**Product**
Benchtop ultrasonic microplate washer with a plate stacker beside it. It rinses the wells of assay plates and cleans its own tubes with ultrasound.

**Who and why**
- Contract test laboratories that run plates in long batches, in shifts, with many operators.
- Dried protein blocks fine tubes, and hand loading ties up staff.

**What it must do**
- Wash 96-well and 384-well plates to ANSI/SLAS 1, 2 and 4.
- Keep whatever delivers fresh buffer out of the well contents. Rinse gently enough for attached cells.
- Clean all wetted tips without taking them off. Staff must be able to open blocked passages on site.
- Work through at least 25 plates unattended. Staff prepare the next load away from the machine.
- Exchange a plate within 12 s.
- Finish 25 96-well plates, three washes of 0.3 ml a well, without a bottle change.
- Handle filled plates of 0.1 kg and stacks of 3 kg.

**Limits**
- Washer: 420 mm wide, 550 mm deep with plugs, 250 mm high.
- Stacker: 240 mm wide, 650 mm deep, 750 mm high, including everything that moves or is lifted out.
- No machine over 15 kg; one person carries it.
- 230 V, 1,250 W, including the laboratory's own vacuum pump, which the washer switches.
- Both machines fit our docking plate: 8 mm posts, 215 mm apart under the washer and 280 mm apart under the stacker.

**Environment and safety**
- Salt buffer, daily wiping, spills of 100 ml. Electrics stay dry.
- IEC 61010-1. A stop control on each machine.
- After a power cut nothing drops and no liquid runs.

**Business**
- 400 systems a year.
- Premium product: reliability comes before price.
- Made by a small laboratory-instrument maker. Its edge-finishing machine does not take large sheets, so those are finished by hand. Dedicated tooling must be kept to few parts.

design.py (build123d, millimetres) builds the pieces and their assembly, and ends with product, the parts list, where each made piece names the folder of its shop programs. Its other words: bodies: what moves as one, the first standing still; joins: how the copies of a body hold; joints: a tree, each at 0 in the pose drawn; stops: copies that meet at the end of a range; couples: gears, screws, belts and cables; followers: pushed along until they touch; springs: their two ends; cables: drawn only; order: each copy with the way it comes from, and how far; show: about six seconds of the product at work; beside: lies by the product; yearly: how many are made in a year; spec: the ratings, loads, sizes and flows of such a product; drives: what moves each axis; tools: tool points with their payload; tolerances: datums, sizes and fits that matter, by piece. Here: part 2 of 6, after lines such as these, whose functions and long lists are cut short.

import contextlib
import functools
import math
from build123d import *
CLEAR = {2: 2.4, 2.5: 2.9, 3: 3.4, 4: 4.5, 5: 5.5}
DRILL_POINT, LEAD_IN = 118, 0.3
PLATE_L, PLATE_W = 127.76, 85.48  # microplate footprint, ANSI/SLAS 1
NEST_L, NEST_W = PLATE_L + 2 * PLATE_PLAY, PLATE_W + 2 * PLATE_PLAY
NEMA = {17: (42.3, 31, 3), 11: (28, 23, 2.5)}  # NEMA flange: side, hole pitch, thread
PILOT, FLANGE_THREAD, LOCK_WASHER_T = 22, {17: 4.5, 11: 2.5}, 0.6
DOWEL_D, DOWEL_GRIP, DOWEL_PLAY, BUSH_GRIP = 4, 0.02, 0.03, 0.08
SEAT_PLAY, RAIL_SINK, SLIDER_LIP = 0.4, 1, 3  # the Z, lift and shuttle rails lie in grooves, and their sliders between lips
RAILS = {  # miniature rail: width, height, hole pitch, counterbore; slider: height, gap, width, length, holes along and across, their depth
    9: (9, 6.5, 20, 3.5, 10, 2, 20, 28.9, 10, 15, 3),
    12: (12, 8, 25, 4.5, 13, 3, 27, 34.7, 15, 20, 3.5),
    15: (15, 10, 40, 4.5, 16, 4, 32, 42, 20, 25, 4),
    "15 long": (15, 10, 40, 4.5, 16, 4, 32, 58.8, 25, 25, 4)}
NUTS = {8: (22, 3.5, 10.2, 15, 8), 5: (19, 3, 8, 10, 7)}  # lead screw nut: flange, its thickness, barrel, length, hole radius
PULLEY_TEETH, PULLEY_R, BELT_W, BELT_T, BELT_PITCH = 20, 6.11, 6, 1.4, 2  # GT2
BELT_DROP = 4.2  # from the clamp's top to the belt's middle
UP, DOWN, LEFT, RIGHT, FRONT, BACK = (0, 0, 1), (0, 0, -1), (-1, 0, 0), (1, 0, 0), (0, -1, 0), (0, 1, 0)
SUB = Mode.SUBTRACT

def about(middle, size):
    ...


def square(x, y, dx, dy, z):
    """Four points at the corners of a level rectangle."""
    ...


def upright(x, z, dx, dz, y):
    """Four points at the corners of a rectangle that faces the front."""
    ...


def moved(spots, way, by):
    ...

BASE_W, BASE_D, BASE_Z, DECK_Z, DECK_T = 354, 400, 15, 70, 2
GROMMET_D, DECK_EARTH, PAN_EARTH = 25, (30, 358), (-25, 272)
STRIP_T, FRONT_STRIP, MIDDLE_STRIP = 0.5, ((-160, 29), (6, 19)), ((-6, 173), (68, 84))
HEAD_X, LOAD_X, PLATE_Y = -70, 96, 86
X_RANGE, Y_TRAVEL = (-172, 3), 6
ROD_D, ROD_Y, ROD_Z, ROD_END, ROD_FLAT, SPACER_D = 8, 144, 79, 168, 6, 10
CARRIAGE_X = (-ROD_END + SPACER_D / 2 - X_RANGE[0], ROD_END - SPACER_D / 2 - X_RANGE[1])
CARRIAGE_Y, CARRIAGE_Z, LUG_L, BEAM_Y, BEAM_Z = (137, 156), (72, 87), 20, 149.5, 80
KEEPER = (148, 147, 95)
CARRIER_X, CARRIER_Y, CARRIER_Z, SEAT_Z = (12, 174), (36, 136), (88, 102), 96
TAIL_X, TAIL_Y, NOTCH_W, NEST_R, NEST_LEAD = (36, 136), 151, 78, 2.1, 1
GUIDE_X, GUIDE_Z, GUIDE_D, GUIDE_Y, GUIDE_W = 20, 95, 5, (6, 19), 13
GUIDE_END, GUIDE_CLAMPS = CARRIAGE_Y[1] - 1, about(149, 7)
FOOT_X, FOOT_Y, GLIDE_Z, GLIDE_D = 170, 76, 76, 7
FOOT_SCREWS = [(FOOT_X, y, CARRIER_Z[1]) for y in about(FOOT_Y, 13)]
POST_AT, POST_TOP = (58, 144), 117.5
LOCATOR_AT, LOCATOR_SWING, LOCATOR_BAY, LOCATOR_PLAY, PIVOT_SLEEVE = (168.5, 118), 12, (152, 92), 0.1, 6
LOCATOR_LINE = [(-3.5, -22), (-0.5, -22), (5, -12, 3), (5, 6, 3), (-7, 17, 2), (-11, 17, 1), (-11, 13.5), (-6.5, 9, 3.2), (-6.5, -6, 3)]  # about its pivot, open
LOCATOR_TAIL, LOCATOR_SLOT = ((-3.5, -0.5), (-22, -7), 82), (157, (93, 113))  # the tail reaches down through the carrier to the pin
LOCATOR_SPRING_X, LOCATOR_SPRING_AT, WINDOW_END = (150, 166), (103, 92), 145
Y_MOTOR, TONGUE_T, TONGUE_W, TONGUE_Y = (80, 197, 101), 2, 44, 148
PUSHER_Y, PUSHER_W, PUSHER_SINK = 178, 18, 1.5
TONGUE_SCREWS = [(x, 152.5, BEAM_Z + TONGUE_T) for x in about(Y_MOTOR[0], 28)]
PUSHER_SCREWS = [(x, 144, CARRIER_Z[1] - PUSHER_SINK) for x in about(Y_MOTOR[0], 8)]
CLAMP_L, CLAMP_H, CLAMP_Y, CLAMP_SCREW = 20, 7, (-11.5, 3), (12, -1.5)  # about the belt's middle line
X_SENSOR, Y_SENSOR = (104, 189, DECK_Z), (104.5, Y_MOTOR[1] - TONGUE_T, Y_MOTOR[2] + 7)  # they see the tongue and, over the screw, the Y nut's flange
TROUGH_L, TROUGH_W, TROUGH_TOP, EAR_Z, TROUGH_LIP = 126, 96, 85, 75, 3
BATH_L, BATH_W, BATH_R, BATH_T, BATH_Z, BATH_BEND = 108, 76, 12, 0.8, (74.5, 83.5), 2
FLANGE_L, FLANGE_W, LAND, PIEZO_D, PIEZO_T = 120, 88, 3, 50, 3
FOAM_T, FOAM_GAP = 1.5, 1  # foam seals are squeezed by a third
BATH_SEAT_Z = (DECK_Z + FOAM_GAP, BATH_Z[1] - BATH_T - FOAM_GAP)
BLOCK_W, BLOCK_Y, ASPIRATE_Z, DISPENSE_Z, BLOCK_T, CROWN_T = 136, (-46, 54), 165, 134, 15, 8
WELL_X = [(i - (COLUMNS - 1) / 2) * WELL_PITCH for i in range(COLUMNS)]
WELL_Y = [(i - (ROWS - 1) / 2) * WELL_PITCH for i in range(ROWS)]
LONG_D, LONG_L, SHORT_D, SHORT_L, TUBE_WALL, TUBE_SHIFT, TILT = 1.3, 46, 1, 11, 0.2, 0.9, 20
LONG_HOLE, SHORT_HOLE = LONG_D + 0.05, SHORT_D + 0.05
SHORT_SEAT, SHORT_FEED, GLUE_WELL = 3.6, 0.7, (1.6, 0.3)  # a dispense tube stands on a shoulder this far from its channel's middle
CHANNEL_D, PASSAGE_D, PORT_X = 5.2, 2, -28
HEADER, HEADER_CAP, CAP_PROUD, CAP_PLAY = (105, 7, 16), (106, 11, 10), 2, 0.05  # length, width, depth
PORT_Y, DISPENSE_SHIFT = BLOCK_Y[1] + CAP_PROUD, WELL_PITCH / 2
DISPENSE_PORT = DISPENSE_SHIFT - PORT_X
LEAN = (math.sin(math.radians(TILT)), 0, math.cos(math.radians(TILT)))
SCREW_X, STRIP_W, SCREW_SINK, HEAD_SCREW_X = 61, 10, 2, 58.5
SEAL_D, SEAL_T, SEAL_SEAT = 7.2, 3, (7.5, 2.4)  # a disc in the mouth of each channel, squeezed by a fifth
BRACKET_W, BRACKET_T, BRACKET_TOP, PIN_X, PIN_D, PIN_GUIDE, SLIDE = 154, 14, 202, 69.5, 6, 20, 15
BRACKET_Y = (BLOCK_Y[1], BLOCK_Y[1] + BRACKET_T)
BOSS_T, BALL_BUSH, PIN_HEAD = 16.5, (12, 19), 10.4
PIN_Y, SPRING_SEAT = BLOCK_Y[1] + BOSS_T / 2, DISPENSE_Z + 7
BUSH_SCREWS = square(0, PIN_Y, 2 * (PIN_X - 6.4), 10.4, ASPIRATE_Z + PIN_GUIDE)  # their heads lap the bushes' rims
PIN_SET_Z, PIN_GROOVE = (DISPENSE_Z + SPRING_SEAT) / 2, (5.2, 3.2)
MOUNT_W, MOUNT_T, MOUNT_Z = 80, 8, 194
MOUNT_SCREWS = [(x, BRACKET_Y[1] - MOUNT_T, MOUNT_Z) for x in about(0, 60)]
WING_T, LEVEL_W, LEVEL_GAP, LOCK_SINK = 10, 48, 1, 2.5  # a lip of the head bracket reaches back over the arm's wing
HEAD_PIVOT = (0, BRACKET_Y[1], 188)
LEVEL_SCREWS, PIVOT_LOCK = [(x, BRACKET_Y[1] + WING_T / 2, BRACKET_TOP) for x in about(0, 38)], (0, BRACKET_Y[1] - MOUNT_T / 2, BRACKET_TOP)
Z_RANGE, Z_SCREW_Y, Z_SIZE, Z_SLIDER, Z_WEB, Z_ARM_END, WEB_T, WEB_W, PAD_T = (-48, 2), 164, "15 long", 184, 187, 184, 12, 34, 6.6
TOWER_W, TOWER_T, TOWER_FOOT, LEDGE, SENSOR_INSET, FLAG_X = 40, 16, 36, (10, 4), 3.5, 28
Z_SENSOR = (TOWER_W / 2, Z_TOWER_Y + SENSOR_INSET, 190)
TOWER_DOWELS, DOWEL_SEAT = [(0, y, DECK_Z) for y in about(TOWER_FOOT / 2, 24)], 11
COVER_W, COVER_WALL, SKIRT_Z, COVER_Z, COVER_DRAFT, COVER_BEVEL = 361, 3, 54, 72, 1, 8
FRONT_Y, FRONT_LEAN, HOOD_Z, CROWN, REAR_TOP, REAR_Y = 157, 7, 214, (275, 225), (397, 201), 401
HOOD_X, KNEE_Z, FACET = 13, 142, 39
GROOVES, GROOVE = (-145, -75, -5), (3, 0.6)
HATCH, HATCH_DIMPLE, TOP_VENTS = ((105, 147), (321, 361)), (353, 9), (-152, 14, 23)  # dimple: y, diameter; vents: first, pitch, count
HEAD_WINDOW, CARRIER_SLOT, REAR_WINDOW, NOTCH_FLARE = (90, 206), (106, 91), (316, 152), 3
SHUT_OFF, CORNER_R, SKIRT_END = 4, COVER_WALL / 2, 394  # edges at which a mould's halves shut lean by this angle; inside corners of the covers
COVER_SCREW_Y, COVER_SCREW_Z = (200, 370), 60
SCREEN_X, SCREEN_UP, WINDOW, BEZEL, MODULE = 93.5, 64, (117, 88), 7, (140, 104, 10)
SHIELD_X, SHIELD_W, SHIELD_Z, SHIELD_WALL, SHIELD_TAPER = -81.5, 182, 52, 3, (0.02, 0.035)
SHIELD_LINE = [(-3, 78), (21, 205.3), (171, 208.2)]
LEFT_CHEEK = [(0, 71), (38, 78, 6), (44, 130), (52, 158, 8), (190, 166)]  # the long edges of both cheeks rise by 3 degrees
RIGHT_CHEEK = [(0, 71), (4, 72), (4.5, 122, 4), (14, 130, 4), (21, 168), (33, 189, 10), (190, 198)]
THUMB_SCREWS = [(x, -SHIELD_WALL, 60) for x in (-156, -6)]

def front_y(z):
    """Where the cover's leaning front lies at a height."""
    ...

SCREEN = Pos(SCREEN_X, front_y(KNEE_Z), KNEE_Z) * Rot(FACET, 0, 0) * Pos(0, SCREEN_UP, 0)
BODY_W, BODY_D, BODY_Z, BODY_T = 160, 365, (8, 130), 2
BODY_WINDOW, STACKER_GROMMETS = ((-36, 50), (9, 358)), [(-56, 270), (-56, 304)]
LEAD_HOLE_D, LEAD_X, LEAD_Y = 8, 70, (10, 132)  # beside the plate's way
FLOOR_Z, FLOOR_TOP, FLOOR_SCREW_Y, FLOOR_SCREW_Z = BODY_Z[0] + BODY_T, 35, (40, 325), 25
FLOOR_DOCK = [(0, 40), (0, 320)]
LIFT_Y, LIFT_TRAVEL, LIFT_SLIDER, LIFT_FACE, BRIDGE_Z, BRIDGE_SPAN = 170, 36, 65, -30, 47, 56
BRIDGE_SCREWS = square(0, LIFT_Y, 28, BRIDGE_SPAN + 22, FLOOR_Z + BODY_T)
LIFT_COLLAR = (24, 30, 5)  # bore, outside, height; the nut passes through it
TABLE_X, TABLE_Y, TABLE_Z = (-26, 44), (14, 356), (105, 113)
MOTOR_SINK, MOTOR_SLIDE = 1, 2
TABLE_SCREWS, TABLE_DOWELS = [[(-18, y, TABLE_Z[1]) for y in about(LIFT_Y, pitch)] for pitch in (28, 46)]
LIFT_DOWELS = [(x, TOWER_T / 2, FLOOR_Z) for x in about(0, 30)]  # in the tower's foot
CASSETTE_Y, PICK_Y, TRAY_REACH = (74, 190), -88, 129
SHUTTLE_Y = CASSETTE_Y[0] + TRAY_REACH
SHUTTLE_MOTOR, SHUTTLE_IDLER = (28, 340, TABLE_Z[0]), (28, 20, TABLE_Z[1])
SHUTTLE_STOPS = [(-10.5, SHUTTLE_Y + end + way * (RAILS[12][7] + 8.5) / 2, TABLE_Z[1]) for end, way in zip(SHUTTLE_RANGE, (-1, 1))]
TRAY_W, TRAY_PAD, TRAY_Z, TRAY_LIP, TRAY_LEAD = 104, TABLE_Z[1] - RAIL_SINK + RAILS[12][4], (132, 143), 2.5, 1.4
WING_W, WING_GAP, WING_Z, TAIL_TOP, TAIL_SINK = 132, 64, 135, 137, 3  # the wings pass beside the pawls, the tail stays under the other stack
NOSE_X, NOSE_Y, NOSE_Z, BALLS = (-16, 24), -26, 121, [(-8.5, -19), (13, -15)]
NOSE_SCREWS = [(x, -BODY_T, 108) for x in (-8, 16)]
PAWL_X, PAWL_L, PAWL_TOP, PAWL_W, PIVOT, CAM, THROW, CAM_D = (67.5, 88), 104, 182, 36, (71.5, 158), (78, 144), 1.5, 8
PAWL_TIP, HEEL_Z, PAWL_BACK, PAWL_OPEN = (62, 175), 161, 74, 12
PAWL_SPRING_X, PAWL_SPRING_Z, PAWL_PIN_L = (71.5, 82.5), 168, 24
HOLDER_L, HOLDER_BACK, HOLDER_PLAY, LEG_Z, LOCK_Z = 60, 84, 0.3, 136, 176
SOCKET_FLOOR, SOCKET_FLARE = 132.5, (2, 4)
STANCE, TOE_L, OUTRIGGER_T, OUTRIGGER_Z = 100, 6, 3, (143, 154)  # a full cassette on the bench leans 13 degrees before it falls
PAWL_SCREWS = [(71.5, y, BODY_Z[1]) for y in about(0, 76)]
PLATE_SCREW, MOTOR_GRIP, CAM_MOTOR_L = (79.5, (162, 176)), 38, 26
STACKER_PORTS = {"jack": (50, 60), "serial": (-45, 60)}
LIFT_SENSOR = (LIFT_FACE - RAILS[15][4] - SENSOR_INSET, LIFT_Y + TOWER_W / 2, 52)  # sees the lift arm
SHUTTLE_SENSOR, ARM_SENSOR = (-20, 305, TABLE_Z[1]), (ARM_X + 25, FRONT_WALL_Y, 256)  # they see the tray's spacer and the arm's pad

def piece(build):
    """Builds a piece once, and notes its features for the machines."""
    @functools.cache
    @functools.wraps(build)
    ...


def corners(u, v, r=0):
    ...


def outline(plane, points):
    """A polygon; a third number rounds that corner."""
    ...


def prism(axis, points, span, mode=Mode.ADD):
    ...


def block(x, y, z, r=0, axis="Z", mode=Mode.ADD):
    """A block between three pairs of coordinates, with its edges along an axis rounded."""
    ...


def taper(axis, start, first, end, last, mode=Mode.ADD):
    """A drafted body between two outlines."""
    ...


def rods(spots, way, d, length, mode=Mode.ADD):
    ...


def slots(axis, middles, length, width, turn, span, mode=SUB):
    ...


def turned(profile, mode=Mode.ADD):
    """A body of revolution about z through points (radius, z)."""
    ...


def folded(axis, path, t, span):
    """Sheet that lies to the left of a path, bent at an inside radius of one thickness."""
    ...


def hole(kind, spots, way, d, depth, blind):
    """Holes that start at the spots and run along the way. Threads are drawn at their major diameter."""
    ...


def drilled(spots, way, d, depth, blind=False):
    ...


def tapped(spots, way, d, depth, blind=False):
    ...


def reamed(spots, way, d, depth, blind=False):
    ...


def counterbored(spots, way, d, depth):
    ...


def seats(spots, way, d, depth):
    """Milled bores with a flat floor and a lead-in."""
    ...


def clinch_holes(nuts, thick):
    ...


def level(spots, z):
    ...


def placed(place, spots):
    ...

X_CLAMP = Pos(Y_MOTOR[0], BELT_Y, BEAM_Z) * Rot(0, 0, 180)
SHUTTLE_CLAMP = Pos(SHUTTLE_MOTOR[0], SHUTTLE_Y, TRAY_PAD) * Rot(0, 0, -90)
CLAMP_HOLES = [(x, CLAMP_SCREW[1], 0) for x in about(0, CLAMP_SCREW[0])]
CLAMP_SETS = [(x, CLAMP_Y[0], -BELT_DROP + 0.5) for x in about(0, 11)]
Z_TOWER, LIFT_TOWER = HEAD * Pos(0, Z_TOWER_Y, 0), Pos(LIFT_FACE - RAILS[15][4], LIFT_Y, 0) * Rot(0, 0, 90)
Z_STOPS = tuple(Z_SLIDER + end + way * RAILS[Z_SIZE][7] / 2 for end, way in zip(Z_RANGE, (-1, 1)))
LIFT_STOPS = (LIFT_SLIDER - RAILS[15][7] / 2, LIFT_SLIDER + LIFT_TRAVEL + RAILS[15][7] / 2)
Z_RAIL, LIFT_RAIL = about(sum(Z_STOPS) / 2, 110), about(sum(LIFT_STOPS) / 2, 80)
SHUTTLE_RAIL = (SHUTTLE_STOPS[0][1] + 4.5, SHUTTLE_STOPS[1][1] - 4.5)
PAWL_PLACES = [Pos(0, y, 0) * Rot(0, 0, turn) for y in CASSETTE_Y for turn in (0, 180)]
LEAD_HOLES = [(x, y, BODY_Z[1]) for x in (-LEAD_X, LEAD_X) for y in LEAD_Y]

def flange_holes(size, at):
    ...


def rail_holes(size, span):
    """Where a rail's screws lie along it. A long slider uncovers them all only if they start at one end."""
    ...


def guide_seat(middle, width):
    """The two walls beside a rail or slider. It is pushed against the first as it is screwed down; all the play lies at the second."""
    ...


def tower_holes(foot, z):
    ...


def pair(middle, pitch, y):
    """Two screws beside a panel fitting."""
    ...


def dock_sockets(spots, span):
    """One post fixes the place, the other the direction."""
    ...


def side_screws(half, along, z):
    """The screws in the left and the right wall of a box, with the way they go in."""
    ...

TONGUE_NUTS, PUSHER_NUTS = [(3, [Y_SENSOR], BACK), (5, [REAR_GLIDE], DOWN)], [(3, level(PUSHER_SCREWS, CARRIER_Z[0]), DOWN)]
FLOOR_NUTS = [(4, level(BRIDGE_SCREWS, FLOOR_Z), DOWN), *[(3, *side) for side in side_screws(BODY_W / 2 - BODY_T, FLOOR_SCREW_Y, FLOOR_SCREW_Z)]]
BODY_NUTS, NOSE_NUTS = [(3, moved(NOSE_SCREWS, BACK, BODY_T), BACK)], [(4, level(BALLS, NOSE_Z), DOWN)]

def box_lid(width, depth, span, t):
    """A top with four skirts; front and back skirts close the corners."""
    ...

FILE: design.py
@functools.cache
def bath_form(grow):
    """All that lies inside and above the bath, out to its inner (0) or outer (BATH_T) face."""
    floor, rim = BATH_Z[0] - grow, BATH_Z[1] - grow
    with BuildPart() as form:
        block(about(0, BATH_L + 2 * grow), about(0, BATH_W + 2 * grow), (floor, rim), BATH_R + grow)
        fillet(form.edges().group_by(Axis.Z)[0], BATH_BEND + grow)
        block(about(0, FLANGE_L + 50), about(0, FLANGE_W + 50), (rim, BATH_Z[1] + 15))
        fillet([e for e in form.edges() if abs(e.center().Z - rim) < 0.01 and abs(e.center().X) < BATH_L * 0.6 and abs(e.center().Y) < BATH_W * 0.6], BATH_BEND + BATH_T - grow)
    return form.part


@piece
def make_bath():
    with BuildPart() as bath:
        add(bath_form(BATH_T))
        add(bath_form(0), mode=SUB)
        block(about(0, FLANGE_L), about(0, FLANGE_W), (DECK_Z, TROUGH_TOP), 8, mode=Mode.INTERSECT)
    return bath.part


def trough_ring(thick):
    with BuildPart() as ring:
        block(about(0, FLANGE_L), about(0, FLANGE_W), (0, thick), 8)
        block(about(0, FLANGE_L - 2 * LAND), about(0, FLANGE_W - 2 * LAND), (0, thick), BATH_R + LAND, mode=SUB)
    return ring.part


@piece
def make_bath_gasket():  # closed-cell EPDM: one under the bath's flange and one on the deck
    return trough_ring(FOAM_T)


@piece
def make_bath_seat():  # carries the bath, and is a dam round the deck's opening
    return trough_ring(BATH_SEAT_Z[1] - BATH_SEAT_Z[0])


# ======== Washer: X and Y stages ========
@piece
def make_x_rod():
    with BuildPart() as rod:
        end = ROD_END + SPACER_D / 2
        rods([(-end, 0, 0)], RIGHT, ROD_D, 2 * end)
        for x in about(0, 2 * ROD_END):
            for side in (-1, 1):
                block(about(x, SPACER_D + 0.02), about(0, ROD_D), (side * ROD_FLAT / 2, side * ROD_D), mode=SUB)
        drilled([(x, 0, ROD_FLAT / 2) for x in about(0, 2 * ROD_END)], DOWN, 4.2, ROD_FLAT)
    return rod.part


@piece
def make_carriage():
    (left, right), (front, rear), (low, high) = CARRIAGE_X, CARRIAGE_Y, CARRIAGE_Z
    with BuildPart() as carriage:
        prism("Z", [(left, front), (left + LUG_L, front), (left + LUG_L, BEAM_Y, 3.2), (right - LUG_L, BEAM_Y, 3.2), (right - LUG_L, front), (right, front), (right, rear), (left, rear)], (low, high))
        block((left + LUG_L, right - LUG_L), CARRIAGE_Y, (BEAM_Z, high), mode=SUB)
        block((left, left + LUG_L), (CARRIER_Y[1] + Y_TRAVEL, rear), (high, CARRIER_Z[1]))
        block((right - LUG_L, right), (CARRIER_Y[1] + Y_TRAVEL, rear), (high, KEEPER[2]))
        reamed([(left, ROD_Y, ROD_Z)], RIGHT, ROD_D + 2, LUG_L + 3.5)
        reamed([(right, ROD_Y, ROD_Z)], LEFT, ROD_D + 2, LUG_L + 3.5)
        reamed([(GUIDE_X, CARRIER_Y[1] + Y_TRAVEL, GUIDE_Z)], BACK, GUIDE_D + 0.02, rear - CARRIER_Y[1] - Y_TRAVEL)
        tapped([(GUIDE_X, y, CARRIER_Z[1]) for y in GUIDE_CLAMPS], DOWN, 3, CARRIER_Z[1] - GUIDE_Z - 1.5)
        tapped([KEEPER], DOWN, 4, KEEPER[2] - low)  # its screw keeps the right bush in
        tapped(level(TONGUE_SCREWS, BEAM_Z), DOWN, 3, BEAM_Z - low)
    return carriage.part


@piece
def make_tongue():  # carries the belt clamp and the Y motor inside the cover
    x, y, z = Y_MOTOR
    with BuildPart() as tongue:
        folded("X", [(TONGUE_Y, BEAM_Z), (y, BEAM_Z), (y, z + 17)], TONGUE_T, about(x, TONGUE_W))
        block((x, Y_SENSOR[0] + 7), (y - TONGUE_T, y), (z - 12, z + 17))
        rods([Y_MOTOR], FRONT, PILOT + 0.3, TONGUE_T, SUB)
        rods(level(TONGUE_SCREWS + placed(X_CLAMP, CLAMP_HOLES), BEAM_Z), UP, CLEAR[3], TONGUE_T, SUB)
        drilled(upright(x, z, NEMA[11][1], NEMA[11][1], y), FRONT, CLEAR[2.5], TONGUE_T)
        clinch_holes(TONGUE_NUTS, TONGUE_T)
    return tongue.part


@piece
def make_belt_clamp():
    with BuildPart() as clamp:
        block(about(0, CLAMP_L), CLAMP_Y, (-CLAMP_H, 0))
        block(about(0, CLAMP_L), (-PULLEY_R - BELT_T - 0.2, -PULLEY_R), (-CLAMP_H, -BELT_DROP + BELT_W / 2), mode=SUB)
        drilled([(n * BELT_PITCH, 0.15 - PULLEY_R, -CLAMP_H) for n in range(-4, 5)], UP, 1.2, BELT_W - 0.4, True)  # the set screws press the belt's teeth into these
        tapped(CLAMP_HOLES, DOWN, 3, CLAMP_H)
        tapped(CLAMP_SETS, BACK, 3, -CLAMP_Y[0] - PULLEY_R - BELT_T)
    return clamp.part


@piece
def make_pusher():
    x, _, z = Y_MOTOR
    low = CARRIER_Z[0] - TONGUE_T
    with BuildPart() as pusher:
        folded("X", [(CARRIER_Y[1] + 2, low), (PUSHER_Y, low), (PUSHER_Y, z + 11)], TONGUE_T, about(x, PUSHER_W))
        rods([(x, PUSHER_Y, z)], FRONT, 6, TONGUE_T, SUB)
        drilled([(x, PUSHER_Y, h) for h in about(z, 2 * NUTS[5][4])], FRONT, CLEAR[3], TONGUE_T)
        clinch_holes(PUSHER_NUTS, TONGUE_T)
    return pusher.part


def nest_outline(x, y, out=0):
    return corners(about(x, NEST_L + 2 * out), about(y, NEST_W + 2 * out), NEST_R + out)


def nest(x, y, span, lead, angle=45):
    """The seat of an ANSI/SLAS plate, with a lead-in at an angle to its wall."""
    prism("Z", nest_outline(x, y), span, SUB)
    taper("Z", span[1] - lead / math.tan(math.radians(angle)), nest_outline(x, y), span[1], nest_outline(x, y, lead), SUB)


@piece
def make_carrier():
    (left, right), (front, rear), (low, top) = CARRIER_X, CARRIER_Y, CARRIER_Z
    stop = placed(Pos(LOCATOR_AT) * Rot(0, 0, LOCATOR_SWING), [LOCATOR_LINE[1]])[0][0]  # where the locator's tail ends without a plate
    with BuildPart() as carrier:
        prism("Z", [(left, front, 1), (right, front, 2), (right, rear, 2), (TAIL_X[1], rear, 3.2), (TAIL_X[1], TAIL_Y, 2), (TAIL_X[0], TAIL_Y, 2), (TAIL_X[0], rear, 3.2), (left, rear, 1)], CARRIER_Z)
        nest(LOAD_X, PLATE_Y, (SEAT_Z, top), NEST_LEAD)
        block((LOAD_X - PLATE_L / 2 + 5, WINDOW_END), about(PLATE_Y, PLATE_W - 10), CARRIER_Z, 6, mode=SUB)
        block((LOCATOR_BAY[0], right), (LOCATOR_BAY[1], rear), (SEAT_Z, top), mode=SUB)
        block((LOCATOR_SLOT[0], stop), LOCATOR_SLOT[1], CARRIER_Z, NEST_R, mode=SUB)
        block(about(LOAD_X + 2, NOTCH_W), (front, PLATE_Y), (low + 4, top), mode=SUB)  # room for fingers
        block(about(LOAD_X + 2, NOTCH_W), (PLATE_Y, rear + 1), (SEAT_Z, top), 3.2, mode=SUB)
        for y, way in ((front, BACK), (rear, FRONT)):
            reamed([(GUIDE_X, y, GUIDE_Z)], way, GUIDE_D + 3, 10, True)
            drilled([(GUIDE_X, y, GUIDE_Z)], way, GUIDE_D + 2, (rear - front) / 2 + 0.5, True)
        tapped([(*POST_AT, top)], DOWN, 4, top - low)
        tapped([(*LOCATOR_AT, SEAT_Z)], DOWN, 4, SEAT_Z - low)
        counterbored([(right, *LOCATOR_SPRING_AT)], LEFT, LOCATOR_SPRING[0] + 0.5, right - LOCATOR_SPRING_X[0])
        counterbored(level(PUSHER_SCREWS, top), DOWN, 6.2, PUSHER_SINK)
        drilled(level(PUSHER_SCREWS, top) + FOOT_SCREWS, DOWN, CLEAR[3], top - low)
    return carrier.part


@piece
def make_plate_locator():  # its finger pushes the plate's corner with 2 N, toward the nest's front and left walls
    (x, y, tail), (low, top) = LOCATOR_TAIL, (SEAT_Z + LOCATOR_PLAY, CARRIER_Z[1] - LOCATOR_PLAY)
    with BuildPart() as locator:
        prism("Z", LOCATOR_LINE, (low, top))
        block(x, y, (tail, low))
        reamed([(0, 0, top)], DOWN, PIVOT_SLEEVE + 0.1, top - low)
        counterbored([(x[0], LOCATOR_SPRING_AT[0] - LOCATOR_AT[1], LOCATOR_SPRING_AT[1])], RIGHT, LOCATOR_SPRING[0] + 0.5, LOCATOR_SPRING_X[1] - LOCATOR_AT[0] - x[0])
    return locator.part


@piece
def make_guide_block():
    with BuildPart() as guide:
        middle, high = sum(GUIDE_Y) / 2, CARRIER_Z[1] - GLIDE_Z
        block(about(0, GUIDE_W), about(0, GUIDE_Y[1] - GUIDE_Y[0]), (0, high), 1)
        reamed([(0, GUIDE_Y[0] - middle, GUIDE_Z - GLIDE_Z)], BACK, GUIDE_D + 0.02, GUIDE_Y[1] - GUIDE_Y[0])
        tapped([(0, 0, high)], DOWN, 3, CARRIER_Z[1] - GUIDE_Z - 1.5)
        tapped([(0, 0, 0)], UP, 3, 9, True)
    return guide.part


@piece
def make_foot_block():
    with BuildPart() as foot:
        high = CARRIER_Z[0] - GLIDE_Z
        block(about(0, 8), about(0, 21), (0, high), 1)
        tapped([(0, p[1] - FOOT_Y, high) for p in FOOT_SCREWS] + [(0, 0, high)], DOWN, 3, high)
    return foot.part


@piece
def make_glide():
    with BuildPart() as glide:
        r, low = GLIDE_D / 2, DECK_Z + STRIP_T - GLIDE_Z
        turned([(0, 7.5), (1.1, 7.5), (1.5, 7.1), (1.5, 1.3), (1.15, 1.3), (1.15, 0), (r, 0), (r, low), (0, low)])
    return glide.part


def coil(outer, wire, length):
    with BuildPart() as spring:
        rods([(0, 0, 0)], UP, outer, length)
        rods([(0, 0, 0)], UP, outer - 2 * wire, length, SUB)
    return spring.part


Y_SPRING = (9, 0.7, CARRIER_Y[0] - GUIDE_Y[1])  # outside, wire, fitted length
SLIDE_SPRING = (7.6, 0.5, ASPIRATE_Z - SPRING_SEAT)
PAWL_SPRING = (4.5, 0.4, PAWL_SPRING_X[1] - PAWL_SPRING_X[0])
LOCATOR_SPRING = (4.5, 0.4, LOCATOR_SPRING_X[1] - LOCATOR_SPRING_X[0])


@piece
def make_y_spring():
    return coil(*Y_SPRING)


@piece
def make_locator_spring():
    return coil(*LOCATOR_SPRING)


@piece
def make_slide_spring():
    return coil(*SLIDE_SPRING)


# ======== Washer: Z stage and head ========
def rail_tower(base, size, rail, stops, foot, sensor_z, dowels):
    """An upright with a groove that lines up a size 15 rail on y = 0. The groove runs out through the two ledges that stop the slider, so the rail's ends are free."""
    (out, high), (low, up) = LEDGE, stops
    top = up + high
    back = [(foot, base), (foot, base + 14), (TOWER_T, base + 14, 6)] if foot > TOWER_T else [(TOWER_T, base)]
    front = [(-out, top), (-out, up), (-RAIL_SINK, up), (-RAIL_SINK, low), (-out, low), (-out, low - high), (0, low - high)]
    with BuildPart() as tower:
        prism("X", [(0, base), *back, (TOWER_T, top), *front], about(0, TOWER_W))
        block(guide_seat(0, RAILS[size][0]), (-out, 0), (base, top), mode=SUB)
        tapped([(0, 0, z) for z in rail_holes(size, rail)], BACK, 3, 8, True)
        tapped(tower_holes(foot, base), UP, 5, 9, True)
        tapped([(TOWER_W / 2, SENSOR_INSET, sensor_z)], LEFT, 3, 7, True)
        reamed(dowels, UP, DOWEL_D - DOWEL_GRIP, DOWEL_SEAT, True)
    return tower.part


@piece
def make_z_tower():
    return rail_tower(DECK_Z, Z_SIZE, Z_RAIL, Z_STOPS, TOWER_FOOT, Z_SENSOR[2], TOWER_DOWELS)


@piece
def make_z_arm():
    front, (low, high) = BRACKET_Y[1], about(Z_WEB, WEB_T)
    half, wing, pad, end, cheek = WEB_W / 2, MOUNT_W / 2 - 2, Z_ARM_END - PAD_T, Z_ARM_END + SLIDER_LIP, WEB_W / 2 + SLIDER_LIP
    flag = [(half, pad, 8.5), (FLAG_X, pad), (FLAG_X, end)]  # the home sensor sees it
    heel = [(-cheek, end), (-cheek, pad), (-half, pad - 8, 8.5)]
    with BuildPart() as arm:
        prism("Z", [(-wing, front), (wing, front), (wing, front + WING_T), (half, front + WING_T, 6), *flag, *heel, (-half, front + WING_T, 6), (-wing, front + WING_T)], (low, high))
        for side in (-1, 1):
            block((side * (LEVEL_W / 2 + LEVEL_GAP), side * wing), (front, front + WING_T), (high, BRACKET_TOP))
        block((-cheek, cheek), (pad, end), about(Z_SLIDER, WEB_W))
        block(guide_seat(0, RAILS[Z_SIZE][6]), (Z_ARM_END, end), about(Z_SLIDER, WEB_W), mode=SUB)
        drilled([(0, Z_SCREW_Y, high)], DOWN, NUTS[8][2] + 0.3, WEB_T)
        drilled([(x, Z_SCREW_Y, high) for x in about(0, 2 * NUTS[8][4])], DOWN, CLEAR[3], WEB_T)
        drilled(upright(0, Z_SLIDER, RAILS[Z_SIZE][9], RAILS[Z_SIZE][8], Z_ARM_END), FRONT, CLEAR[3], PAD_T)
        tapped(moved(MOUNT_SCREWS, BACK, MOUNT_T), BACK, 5, WING_T)
        reamed([HEAD_PIVOT], BACK, DOWEL_D - DOWEL_GRIP, WING_T, True)
    return arm.part


def cap_seat(z, shift, span):
    slots("Y", [(shift, z + BLOCK_T / 2)], HEADER_CAP[0] + CAP_PLAY, HEADER_CAP[1] + CAP_PLAY, 0, span)


def bracket_holes(z, shift, port, screw_x, rear):
    """The pocket that locates a block by its header cap, and the holes for its screws and its barb"""
    screws = [(x, rear, z + BLOCK_T / 2) for x in about(0, 2 * screw_x)]
    cap_seat(z, shift, (BRACKET_Y[0], PORT_Y + 0.3))
    counterbored(screws, FRONT, 7.5, rear - BRACKET_Y[1] + SCREW_SINK)
    drilled(screws, FRONT, CLEAR[4], rear - BRACKET_Y[0])
    drilled([(port, BRACKET_Y[1], z + BLOCK_T / 2)], FRONT, 10, BRACKET_T)


@piece
def make_head_bracket():  # it rolls on the arm's dowel until the two set screws in its lip stand on the arm; they keep the head level when it has been off
    (front, rear), top, pins = BRACKET_Y, ASPIRATE_Z + PIN_GUIDE, [(x, PIN_Y) for x in about(0, 2 * PIN_X)]
    end = [(BRACKET_W / 2, front, 1), (BRACKET_W / 2, front + BOSS_T, 1), (MOUNT_W / 2 + 6, front + BOSS_T), (MOUNT_W / 2 + 2, rear, 8.2)]
    lip = Z_WEB + WEB_T / 2 + LEVEL_GAP
    with BuildPart() as bracket:
        prism("Z", end + [(-x, *rest) for x, *rest in end[::-1]], (ASPIRATE_Z, top))
        block(about(0, MOUNT_W), (rear - MOUNT_T, rear), (ASPIRATE_Z, BRACKET_TOP))
        block(about(0, LEVEL_W), (rear, rear + WING_T), (lip, BRACKET_TOP))
        seats(level(pins, top), DOWN, BALL_BUSH[0] + 0.02, BALL_BUSH[1])
        bracket_holes(ASPIRATE_Z, 0, PORT_X, HEAD_SCREW_X, front + BOSS_T)
        drilled(level(pins, ASPIRATE_Z), UP, PIN_D + 0.5, PIN_GUIDE - BALL_BUSH[1])
        tapped(BUSH_SCREWS, DOWN, 3, 6, True)
        drilled(moved(MOUNT_SCREWS, BACK, MOUNT_T), FRONT, CLEAR[5], MOUNT_T)
        reamed([HEAD_PIVOT], FRONT, DOWEL_D + DOWEL_PLAY, MOUNT_T)
        tapped(LEVEL_SCREWS, DOWN, 3, BRACKET_TOP - lip)
        counterbored([PIVOT_LOCK], DOWN, 6.2, LOCK_SINK)  # this screw takes up the play on the dowel
        tapped(moved([PIVOT_LOCK], DOWN, LOCK_SINK), DOWN, 3, BRACKET_TOP - LOCK_SINK - HEAD_PIVOT[2] - 1)
    return bracket.part


@piece
def make_dispense_bracket():
    top = DISPENSE_Z + BLOCK_T
    with BuildPart() as bracket:
        block(about(0, BRACKET_W), BRACKET_Y, (DISPENSE_Z, top), 1)
        bracket_holes(DISPENSE_Z, DISPENSE_SHIFT, DISPENSE_PORT, SCREW_X, BRACKET_Y[1])
        counterbored([(x, PIN_Y, top) for x in about(0, 2 * PIN_X)], DOWN, SLIDE_SPRING[0] + 0.6, top - SPRING_SEAT)
        reamed([(x, PIN_Y, DISPENSE_Z) for x in about(0, 2 * PIN_X)], UP, PIN_D, SPRING_SEAT - DISPENSE_Z)
        for side in (-1, 1):
            tapped([(side * BRACKET_W / 2, PIN_Y, PIN_SET_Z)], (-side, 0, 0), 3, BRACKET_W / 2 - PIN_X - 2)
    return bracket.part


@piece
def make_slide_pin():  # hardened and ground for its ball bush
    r, root, (low, high), neck = PIN_D / 2 - 0.01, PIN_GROOVE[0] / 2, about(PIN_SET_Z - DISPENSE_Z, PIN_GROOVE[1]), ASPIRATE_Z + PIN_GUIDE - DISPENSE_Z
    with BuildPart() as pin:
        turned([(0, 0), (r - 0.5, 0), (r, 0.5), (r, low), (root, low), (root, high), (r, high), (r, neck - 2), (root, neck - 2), (root, neck),
                (PIN_HEAD / 2, neck), (PIN_HEAD / 2, neck + 3), (0, neck + 3)])
    return pin.part


def manifold_block(z, crown):
    """A block with a finger groove in each side."""
    block(about(0, BLOCK_W), BLOCK_Y, (z, z + BLOCK_T))
    if crown:
        block(about(0, BLOCK_W), (BLOCK_Y[0] + 7, BLOCK_Y[1]), (z, z + BLOCK_T + crown))
    for side in (-1, 1):
        slots("X", [(0, z + (BLOCK_T + crown) / 2)], 62, 7, 0, sorted((side * BLOCK_W / 2, side * (BLOCK_W / 2 - 2))))


def manifold_channels(z, shift, screw_x):
    """Twelve channels, drilled half way from each face, and the header that joins them, a pocket in the back"""
    (front, rear), middle, (length, width, deep) = BLOCK_Y, z + BLOCK_T / 2, HEADER
    slots("Y", [(shift, middle)], length, width, 0, (rear - deep, rear))
    cap_seat(z, shift, (PORT_Y - HEADER_CAP[2], rear))
    counterbored([(x + shift, front, middle) for x in WELL_X], BACK, *SEAL_SEAT)
    for y, way in ((front, BACK), (rear, FRONT)):
        drilled([(x + shift, y, middle) for x in WELL_X], way, CHANNEL_D, (rear - front) / 2 + 0.2, True)
    tapped([(x, front, middle) for x in about(0, 2 * SCREW_X)], BACK, 4, 11, True)
    tapped([(x, rear, middle) for x in about(0, 2 * screw_x)], FRONT, 4, 9.2, True)


DISPENSE_X = [x + DISPENSE_SHIFT for x in WELL_X]
LONG_TUBES = [(x, y - TUBE_SHIFT, ASPIRATE_Z + (BLOCK_T - CHANNEL_D) / 2) for x in WELL_X for y in WELL_Y]  # their upper ends
SHORT_REACH = BLOCK_T / 2 / LEAN[2]  # from the block's underside to the channel's middle
SHORT_TUBES = moved([(x, y + TUBE_SHIFT, DISPENSE_Z + BLOCK_T / 2) for x in DISPENSE_X for y in WELL_Y], LEAN, -SHORT_SEAT)


@piece
def make_aspirate_block():
    with BuildPart() as manifold:
        manifold_block(ASPIRATE_Z, CROWN_T)
        manifold_channels(ASPIRATE_Z, 0, HEAD_SCREW_X)
        drilled(level(LONG_TUBES, ASPIRATE_Z), UP, LONG_HOLE, BLOCK_T / 2 - 1)
    return manifold.part


@piece
def make_dispense_block():  # a well leads each tube in and takes its glue, and a shoulder sets its depth
    deep = SHORT_REACH - SHORT_SEAT + LEAD_IN
    with BuildPart() as manifold:
        manifold_block(DISPENSE_Z, 0)
        manifold_channels(DISPENSE_Z, DISPENSE_SHIFT, SCREW_X)
        hole("sunk", level(LONG_TUBES, DISPENSE_Z + BLOCK_T), DOWN, PASSAGE_D, BLOCK_T, False)
        drilled(moved(SHORT_TUBES, LEAN, SHORT_SEAT - SHORT_REACH), UP, *GLUE_WELL, True)
        drilled(moved(SHORT_TUBES, LEAN, -deep), LEAN, SHORT_HOLE, deep, True)
        drilled(SHORT_TUBES, LEAN, SHORT_FEED, SHORT_SEAT - 1.5)
    return manifold.part


@piece
def make_header_cap():  # cemented into its block; what stands out is the pilot for the bracket
    length, width, thick = HEADER_CAP
    with BuildPart() as cap:
        slots("Z", [(0, 0)], length, width, 0, (-thick, 0), Mode.ADD)
        tapped([(PORT_X, 0, 0)], DOWN, 8, thick)
    return cap.part


def needle(d, length):
    with BuildPart() as tube:
        rods([(0, 0, 0)], DOWN, d, length)
        rods([(0, 0, 0)], DOWN, d - 2 * TUBE_WALL, length, SUB)
    return tube.part


@piece
def make_aspirate_tube():
    return needle(LONG_D, LONG_L)


@piece
def make_dispense_tube():
    return needle(SHORT_D, SHORT_L)


@piece
def make_end_strip():
    with BuildPart() as strip:
        slots("Z", [(0, 0)], 2 * SCREW_X + BLOCK_T, BLOCK_T, 0, (0, STRIP_W), Mode.ADD)
        drilled([(x, 0, STRIP_W) for x in about(0, 2 * SCREW_X)], DOWN, CLEAR[4], STRIP_W)
    return strip.part


@piece
def make_end_seal():
    with BuildPart() as seal:
        rods([(0, 0, 0)], UP, SEAL_D, SEAL_T)
    return seal.part


# ======== Washer: cover and shield ========
def cover_side(wall):
    """The cover seen from the side, reaching below its rim."""
    hood, low = (front_y(HOOD_Z), HOOD_Z), SKIRT_Z - 30
    with BuildSketch(Plane.YZ) as side:
        with BuildLine():
            Polyline(REAR_TOP, (REAR_Y + 0.8, low), (front_y(low), low), hood)
            ThreePointArc(hood, CROWN, REAR_TOP)
        make_face()
        fillet(side.vertices().sort_by_distance((*hood, 0))[0], 12)
        fillet(side.vertices().sort_by_distance((*REAR_TOP, 0))[0], 18)
        if wall:
            offset(amount=-wall, kind=Kind.INTERSECTION)
    return side.sketch


def cover_front(wall, left=None, right=None):
    """The drafted outline seen from the front, between the cover's sides or the places given."""
    half, lean = COVER_W / 2 - wall, math.tan(math.radians(COVER_DRAFT))
    left, right = -half if left is None else left, half if right is None else right
    return [(x + side * lean * (SKIRT_Z - z), z) for x, side, z in ((left, -1, 0), (right, 1, 0), (right, 1, 250), (left, -1, 250))]


@functools.cache
def cover_body(wall):
    """The hood over the head and, beside it, the pod with the screen's facet; with a wall, the room inside."""
    ease = wall * (2 - math.sqrt(2))
    with BuildPart() as hood:
        extrude(cover_side(wall), amount=COVER_W, both=True)
        prism("Y", cover_front(wall, right=HOOD_X + 2 - wall), (0, 2 * BASE_D), Mode.INTERSECT)
        chamfer(hood.faces().sort_by(Axis.X)[0].edges(), COVER_BEVEL - ease)
        chamfer(hood.faces().sort_by(Axis.X)[-1].edges(), COVER_BEVEL - 2 - ease)
    with BuildPart() as body:
        extrude(cover_side(wall), amount=COVER_W, both=True)
        prism("Y", cover_front(wall, left=0), (0, 2 * BASE_D), Mode.INTERSECT)
        split(bisect_by=Plane(SCREEN).offset(-wall), keep=Keep.BOTTOM)
        chamfer(body.faces().sort_by(Axis.X)[-1].edges(), COVER_BEVEL - ease)
        add(hood.part)
    return body.part


@functools.cache
def cover_skin():
    """The cover's outside as a solid, with its grooves, hatch and the screen's bezel."""
    width, deep = GROOVE
    with BuildPart() as lines:
        for x in GROOVES:
            block(about(x, width), (front_y(HOOD_Z) + 4, REAR_TOP[0] - 8), (200, 240))
        block(*HATCH, (200, 240), 2)
        block(*[(a + 1, b - 1) for a, b in HATCH], (200, 240), 1, mode=SUB)
        rods([(sum(HATCH[0]) / 2, HATCH_DIMPLE[0], 200)], UP, HATCH_DIMPLE[1], 40)
        extrude(cover_side(deep), amount=COVER_W, both=True, mode=SUB)
    with BuildPart() as skin:
        add(cover_body(0))
        fillet(skin.edges().sort_by_distance((SCREEN * Pos(HOOD_X - SCREEN_X, 0, 0)).position)[0], CORNER_R)  # between hood and facet
        block(about(0, 2 * COVER_W), (0, 2 * BASE_D), (0, SKIRT_Z), mode=SUB)
        add(lines.part, mode=SUB)
        loft([outline(Plane(SCREEN).offset(up), corners(about(0, WINDOW[0] + 2 * out), about(0, WINDOW[1] + 2 * out), r))
              for up, out, r in ((0.8 - COVER_WALL, 0.5, 1.5), (0.2, BEZEL, 5))], ruled=True, mode=SUB)
    return skin.part


def notch(x, top, y, r, flare=NOTCH_FLARE, mode=SUB):
    """A drafted opening in an upright wall, open at the rim."""
    prism("Y", [(x[0] - flare, SKIRT_Z - 10), (x[1] + flare, SKIRT_Z - 10), (x[1], top, r), (x[0], top, r)], y, mode)

@functools.cache
def cover_rear_opening():
    """The window for the rear panel and, under it, the ends of the skirts, run on to the back and the sides"""
    (width, top), lean, low, far = REAR_WINDOW, math.tan(math.radians(SHUT_OFF)), SKIRT_Z - 10, 2 * BASE_D
    with BuildPart() as opening:
        notch(about(0, width), top, (REAR_Y - 15, far), 6, (top - low) * lean, Mode.ADD)
        prism("X", [(SKIRT_END - (COVER_Z - low) * lean, low), (far, low), (far, COVER_Z), (SKIRT_END, COVER_Z)], about(0, 2 * COVER_W))
    return opening.part


@piece
def make_cover():
    first, pitch, count = TOP_VENTS
    with BuildPart() as room:  # grown to size, which rounds all its edges
        add(cover_body(COVER_WALL + CORNER_R))
        offset(amount=CORNER_R, kind=Kind.ARC)
    with BuildPart() as cover:
        add(cover_skin())
        add(room.part, mode=SUB)
        (left, _), (right, _) = cover_front(COVER_WALL)[:2]
        lean = COVER_Z * math.tan(math.radians(COVER_DRAFT))
        prism("Y", [(left, 0), (right, 0), (right - lean, COVER_Z), (left + lean, COVER_Z)], (0, 2 * BASE_D), SUB)  # front and back stand on the deck
        notch(about(HEAD_X, HEAD_WINDOW[0] - 2), HEAD_WINDOW[1], (FRONT_Y - 10, FRONT_Y + 30), 4)
        notch((HEAD_X, CARRIER_SLOT[0]), CARRIER_SLOT[1], (FRONT_Y - 10, FRONT_Y + 30), 3)
        add(cover_rear_opening(), mode=SUB)
        window = outline(Plane(SCREEN).offset(0.8 - COVER_WALL), corners(about(0, WINDOW[0]), about(0, WINDOW[1]), 1))
        extrude(window, amount=3, dir=DOWN, mode=SUB)
        with BuildPart(mode=Mode.PRIVATE) as vent:
            taper("Z", 190, corners(about(0, 4), (372, 390)), 215, corners(about(0, 3), (372.5, 389.5)))
        with Locations(*[(first + i * pitch, 0, 0) for i in range(count)]):
            add(vent.part, mode=SUB)
        for spots, way in side_screws(COVER_W / 2, COVER_SCREW_Y, COVER_SCREW_Z):
            drilled(spots, way, CLEAR[4], COVER_WALL + 0.5)
    return cover.part


@functools.cache
def shield_body(wall):
    """The shield as a solid that runs on to the back and below its rim; with a wall, the room inside."""
    foot, brow, rear = SHIELD_LINE
    far, low = tuple(b + 0.4 * (b - a) for a, b in zip(brow, rear)), SHIELD_Z - 30
    with BuildPart() as body:
        with BuildSketch(Plane.YZ) as side:
            with BuildLine():
                Polyline(brow, far, (far[0], low), (foot[0], low), foot)
                TangentArc(foot, brow, tangent=(0, 1))
            make_face()
            fillet(side.vertices().sort_by_distance((*brow, 0))[0], 14)
            if wall:
                offset(amount=-wall, kind=Kind.INTERSECTION)
        extrude(amount=COVER_W, both=True)
        for way in (-1, 1):
            cheek = Plane(origin=(SHIELD_X + way * (SHIELD_W / 2 - wall), 0, SHIELD_Z), z_dir=(way, -SHIELD_TAPER[0], SHIELD_TAPER[1]))
            split(bisect_by=cheek, keep=Keep.BOTTOM)
        cheeks = [body.faces().sort_by(Axis.X)[end] for end in (0, -1)]
        fillet([e for f in cheeks for e in f.edges() if low + 5 < e.center().Z and e.center().Y < far[0] - 5], SHIELD_WALL + 1.5 - wall)
    return body.part


@functools.cache
def shield_opening():
    """What lies under the edges of both cheeks, from the shield's middle outward."""
    with BuildPart() as opening:
        for cheek, way in ((LEFT_CHEEK, -1), (RIGHT_CHEEK, 1)):
            prism("X", [(0, 0), *cheek, (cheek[-1][0], 0)], (SHIELD_X, SHIELD_X + way * SHIELD_W))
    return opening.part


@piece
def make_shield():
    with BuildPart() as shield:
        add(shield_body(0))
        add(shield_body(SHIELD_WALL), mode=SUB)
        prism("X", [(-20, 0), (-20, SHIELD_Z), (front_y(SHIELD_Z) - 1, SHIELD_Z), (front_y(250) - 1, 250), (300, 250), (300, 0)], about(0, 2 * COVER_W), SUB)
        add(shield_opening(), mode=SUB)
        slots("Y", [(x, z - 10) for x, _, z in THUMB_SCREWS], 25, 5, 90, (-10, 10))
    return shield.part


# ======== Stacker: base, lift and shuttle ========
@piece
def make_stacker_body():
    low, top = BODY_Z
    with BuildPart() as body:
        box_lid(BODY_W, BODY_D, BODY_Z, BODY_T)
        block(*BODY_WINDOW, (top - BODY_T, top), 4, mode=SUB)
        rods(level(STACKER_GROMMETS, top), DOWN, GROMMET_D, BODY_T, SUB)
        (x, z), (jack_x, jack_z) = STACKER_PORTS["serial"], STACKER_PORTS["jack"]
        block(about(x, 19.5), (BODY_D - BODY_T, BODY_D), about(z, 11), 1, "Y", SUB)
        rods([(jack_x, BODY_D, jack_z)], FRONT, 8.2, BODY_T, SUB)
        for spots, way in side_screws(BODY_W / 2, FLOOR_SCREW_Y, FLOOR_SCREW_Z):
            rods(spots, way, CLEAR[3], BODY_T, SUB)
        drilled(LEAD_HOLES, DOWN, LEAD_HOLE_D, BODY_T)
        drilled([p for place in PAWL_PLACES for p in placed(place, PAWL_SCREWS)], DOWN, 4.2, BODY_T)
        drilled(pair(STACKER_PORTS["serial"], 25, BODY_D), FRONT, 3.2, BODY_T)
        clinch_holes(BODY_NUTS, BODY_T)
    return body.part


@piece
def make_stacker_floor():
    half, low = BODY_W / 2 - BODY_T, BODY_Z[0]
    with BuildPart() as floor:
        folded("Y", [(-half, FLOOR_TOP), (-half, low), (half, low), (half, FLOOR_TOP)], BODY_T, (BODY_T + 0.5, BODY_D - BODY_T - 0.5))
        rods(placed(LIFT_TOWER, tower_holes(TOWER_T, low)), UP, CLEAR[5], BODY_T, SUB)
        dock_sockets(FLOOR_DOCK, (low, FLOOR_Z))
        clinch_holes(FLOOR_NUTS, BODY_T)
        reamed(placed(LIFT_TOWER, LIFT_DOWELS), DOWN, DOWEL_D + DOWEL_PLAY, BODY_T)
    return floor.part


@piece
def make_motor_bridge():
    front, rear = about(LIFT_Y, BRIDGE_SPAN)
    foot, motor = FLOOR_Z + BODY_T, (0, LIFT_Y, BRIDGE_Z)
    with BuildPart() as bridge:
        folded("X", [(rear + 18, foot), (rear, foot), (rear, BRIDGE_Z), (front, BRIDGE_Z), (front, foot), (front - 18, foot)], BODY_T, about(0, 44))
        rods([motor], DOWN, PILOT + 0.3, BODY_T, SUB)
        rods(flange_holes(17, motor), DOWN, CLEAR[3], BODY_T, SUB)
        rods(BRIDGE_SCREWS, DOWN, CLEAR[4], BODY_T, SUB)
    return bridge.part


@piece
def make_lift_collar():  # bedded in silicone, it keeps drips on the bridge from the lift motor's bearing
    bore, outside, high = LIFT_COLLAR
    with BuildPart() as collar:
        rods([(0, 0, 0)], UP, outside, high)
        rods([(0, 0, 0)], UP, bore, high, SUB)
    return collar.part


@piece
def make_lift_tower():
    return rail_tower(FLOOR_Z, 15, LIFT_RAIL, LIFT_STOPS, TOWER_T, LIFT_SENSOR[2], LIFT_DOWELS)


@piece
def make_lift_arm():
    (low, high), back, top = about(LIFT_SLIDER, WEB_T), LIFT_FACE + PAD_T, TABLE_Z[0]
    lips = LIFT_FACE - SLIDER_LIP
    with BuildPart() as arm:
        prism("Y", [(lips, LIFT_SLIDER - 15), (back, LIFT_SLIDER - 15), (back, low), (13, low), (13, high), (back, high), (back, top - 10), (-10, top - 10), (-10, top), (lips, top)], about(LIFT_Y, 2 * FLAG_X))
        block((lips, LIFT_FACE), guide_seat(LIFT_Y, RAILS[15][6]), (0, top), mode=SUB)
        drilled([(0, LIFT_Y, high)], DOWN, NUTS[8][2] + 0.3, WEB_T)
        drilled([(0, y, high) for y in about(LIFT_Y, 2 * NUTS[8][4])], DOWN, CLEAR[3], WEB_T)
        drilled([(LIFT_FACE, y, z) for y in about(LIFT_Y, RAILS[15][9]) for z in about(LIFT_SLIDER, RAILS[15][8])], RIGHT, CLEAR[3], back - LIFT_FACE)
        tapped(level(TABLE_SCREWS, top), DOWN, 4, 10)
        reamed(level(TABLE_DOWELS, top), DOWN, DOWEL_D - DOWEL_GRIP, 10)
    return arm.part


@piece
def make_table():
    low, top = TABLE_Z
    with BuildPart() as table:
        block(TABLE_X, TABLE_Y, TABLE_Z, 4)
        slots("Z", [SHUTTLE_MOTOR[:2]], PILOT + 0.4 + MOTOR_SLIDE, PILOT + 0.4, 90, TABLE_Z)  # the motor slides to tighten the belt
        slots("Z", [p[:2] for p in flange_holes(11, SHUTTLE_MOTOR)], CLEAR[2.5] + MOTOR_SLIDE, CLEAR[2.5], 90, TABLE_Z)
        block((SHUTTLE_MOTOR[0] - 17, TABLE_X[1] + 10), (SHUTTLE_MOTOR[1] - 18, TABLE_Y[1] + 10), (top - MOTOR_SINK, top), 6, mode=SUB)
        for y in (75, 255):
            block((12, 36), about(y, 80), TABLE_Z, 6, mode=SUB)
        block(guide_seat(0, RAILS[12][0]), TABLE_Y, (top - RAIL_SINK, top), mode=SUB)
        drilled(TABLE_SCREWS, DOWN, CLEAR[4], top - low)
        reamed(TABLE_DOWELS, DOWN, DOWEL_D + DOWEL_PLAY, top - low)
        tapped([(0, y, top - RAIL_SINK) for y in rail_holes(12, SHUTTLE_RAIL)[::2]], DOWN, 3, top - RAIL_SINK - low)
        tapped([SHUTTLE_SENSOR], DOWN, 3, top - low)
        tapped([SHUTTLE_IDLER], DOWN, 4, top - low)
        tapped(SHUTTLE_STOPS, DOWN, 5, top - low)
    return table.part


TRAY_SCREWS = level(square(0, SHUTTLE_Y, RAILS[12][9], RAILS[12][8], 0) + placed(SHUTTLE_CLAMP, CLAMP_HOLES), TAIL_TOP - TAIL_SINK)
TRAY_TAIL, TRAY_DOWELS = ((-26, 32), about(SHUTTLE_Y, 24)), [(x, SHUTTLE_Y, TRAY_Z[0]) for x in about(0, 41)]


@piece
def make_tray():  # four wings carry the corners of its nest
    (low, seat), y, half, wing = TRAY_Z, CASSETTE_Y[0], TRAY_W / 2, WING_W / 2
    (front, rear), (near, far), (left, right), end = about(y, PLATE_W + 8), about(y, WING_GAP), TRAY_TAIL[0], TRAY_TAIL[1][1]
    side = [(wing, front, 3), (wing, near, 1), (half, near, 5.2), (half, far, 5.2), (wing, far, 1), (wing, rear, 3)]
    with BuildPart() as tray:
        prism("Z", [*side, (right, rear, 6), (right, end, 3), (left, end, 3), (left, rear, 6), *[(-u, v, r) for u, v, r in side[::-1]]], (low, seat + TRAY_LIP))
        block(about(0, TRAY_W), (rear, end), (TAIL_TOP, seat + TRAY_LIP), mode=SUB)
        nest(0, y, (seat, seat + TRAY_LIP), TRAY_LEAD)
        for x in ((-44, -16), (22, 44)):
            block(x, about(y, PLATE_W - 20), TRAY_Z, 6, mode=SUB)
        for way in (-1, 1):
            block((way * half, way * wing), (front, rear), (low, WING_Z), mode=SUB)
        counterbored(level(TRAY_SCREWS, TAIL_TOP), DOWN, 6.2, TAIL_SINK)
        drilled(level(TRAY_SCREWS, TAIL_TOP), DOWN, CLEAR[3], TAIL_TOP - low)
        reamed(level(TRAY_DOWELS, TAIL_TOP), DOWN, DOWEL_D + DOWEL_PLAY, TAIL_TOP - low)
    return tray.part


@piece
def make_tray_spacer():
    with BuildPart() as spacer:
        block(*TRAY_TAIL, (TRAY_PAD, TRAY_Z[0]), 3)
        block(about(0, RAILS[12][6] + 5), TRAY_TAIL[1], (TRAY_PAD - SLIDER_LIP, TRAY_PAD))
        block(guide_seat(0, RAILS[12][6]), TRAY_TAIL[1], (TRAY_PAD - SLIDER_LIP, TRAY_PAD), mode=SUB)
        drilled(level(TRAY_SCREWS, TRAY_Z[0]), DOWN, CLEAR[3], TRAY_Z[0] - TRAY_PAD)
        reamed(TRAY_DOWELS, DOWN, DOWEL_D - DOWEL_GRIP, TRAY_Z[0] - TRAY_PAD)
    return spacer.part


@piece
def make_nose():  # its two balls steady the tray when it is out
    with BuildPart() as nose:
        folded("X", [(-BODY_T, NOSE_Z - 20), (-BODY_T, NOSE_Z - BODY_T), (NOSE_Y, NOSE_Z - BODY_T)][::-1], BODY_T, NOSE_X)
        rods(NOSE_SCREWS, BACK, CLEAR[3], BODY_T, SUB)
        clinch_holes(NOSE_NUTS, BODY_T)
    return nose.part


# ======== Stacker: pawls and cassettes, about a cassette's middle ========
PAWL_END = (PAWL_L - HOLDER_L) / 2 - HOLDER_PLAY


@piece
def make_pawl_block():  # the socket for a cassette's pawl holder, with the cam that opens its pawl
    (inner, outer), back, half, (flare, flare_h) = PAWL_X, HOLDER_BACK + HOLDER_PLAY, HOLDER_L / 2 + HOLDER_PLAY, SOCKET_FLARE
    side = [(half, SOCKET_FLOOR, 3.2), (half, PAWL_TOP - flare_h), (half + flare, PAWL_TOP)]
    rebate, sill, toe = inner + OUTRIGGER_T + HOLDER_PLAY, OUTRIGGER_Z[0] - 1.5, STANCE / 2 - TOE_L - 1.5
    with BuildPart() as body:
        block(PAWL_X, about(0, PAWL_L), (BODY_Z[1], PAWL_TOP))
        prism("X", side + [(-y, *rest) for y, *rest in side[::-1]], (inner, back), SUB)
        prism("Y", [(inner, sill), (rebate, sill), (rebate, HEEL_Z), (rebate + 3, PAWL_TOP), (inner, PAWL_TOP)], about(0, PAWL_L), SUB)  # leads the outriggers in
        for way in (-1, 1):
            prism("X", [(way * toe, sill), (way * toe, SOCKET_FLOOR, 3.2), (way * PAWL_L, SOCKET_FLOOR), (way * PAWL_L, sill)], (inner, rebate), SUB)
        for y, way in zip(about(0, PAWL_L), (BACK, FRONT)):
            reamed([(CAM[0], y, CAM[1])], way, 12, PAWL_END)
            tapped([(PLATE_SCREW[0], y, z) for z in PLATE_SCREW[1]], way, 4, 9, True)
        tapped([(outer, y, CAM[1]) for y in about(0, 2 * MOTOR_GRIP)], LEFT, 3, outer - CAM[0] - 5)
        tapped([(outer, 0, LOCK_Z)], LEFT, 4, outer - back)
        tapped(PAWL_SCREWS, UP, 4, 7.2, True)
    return body.part
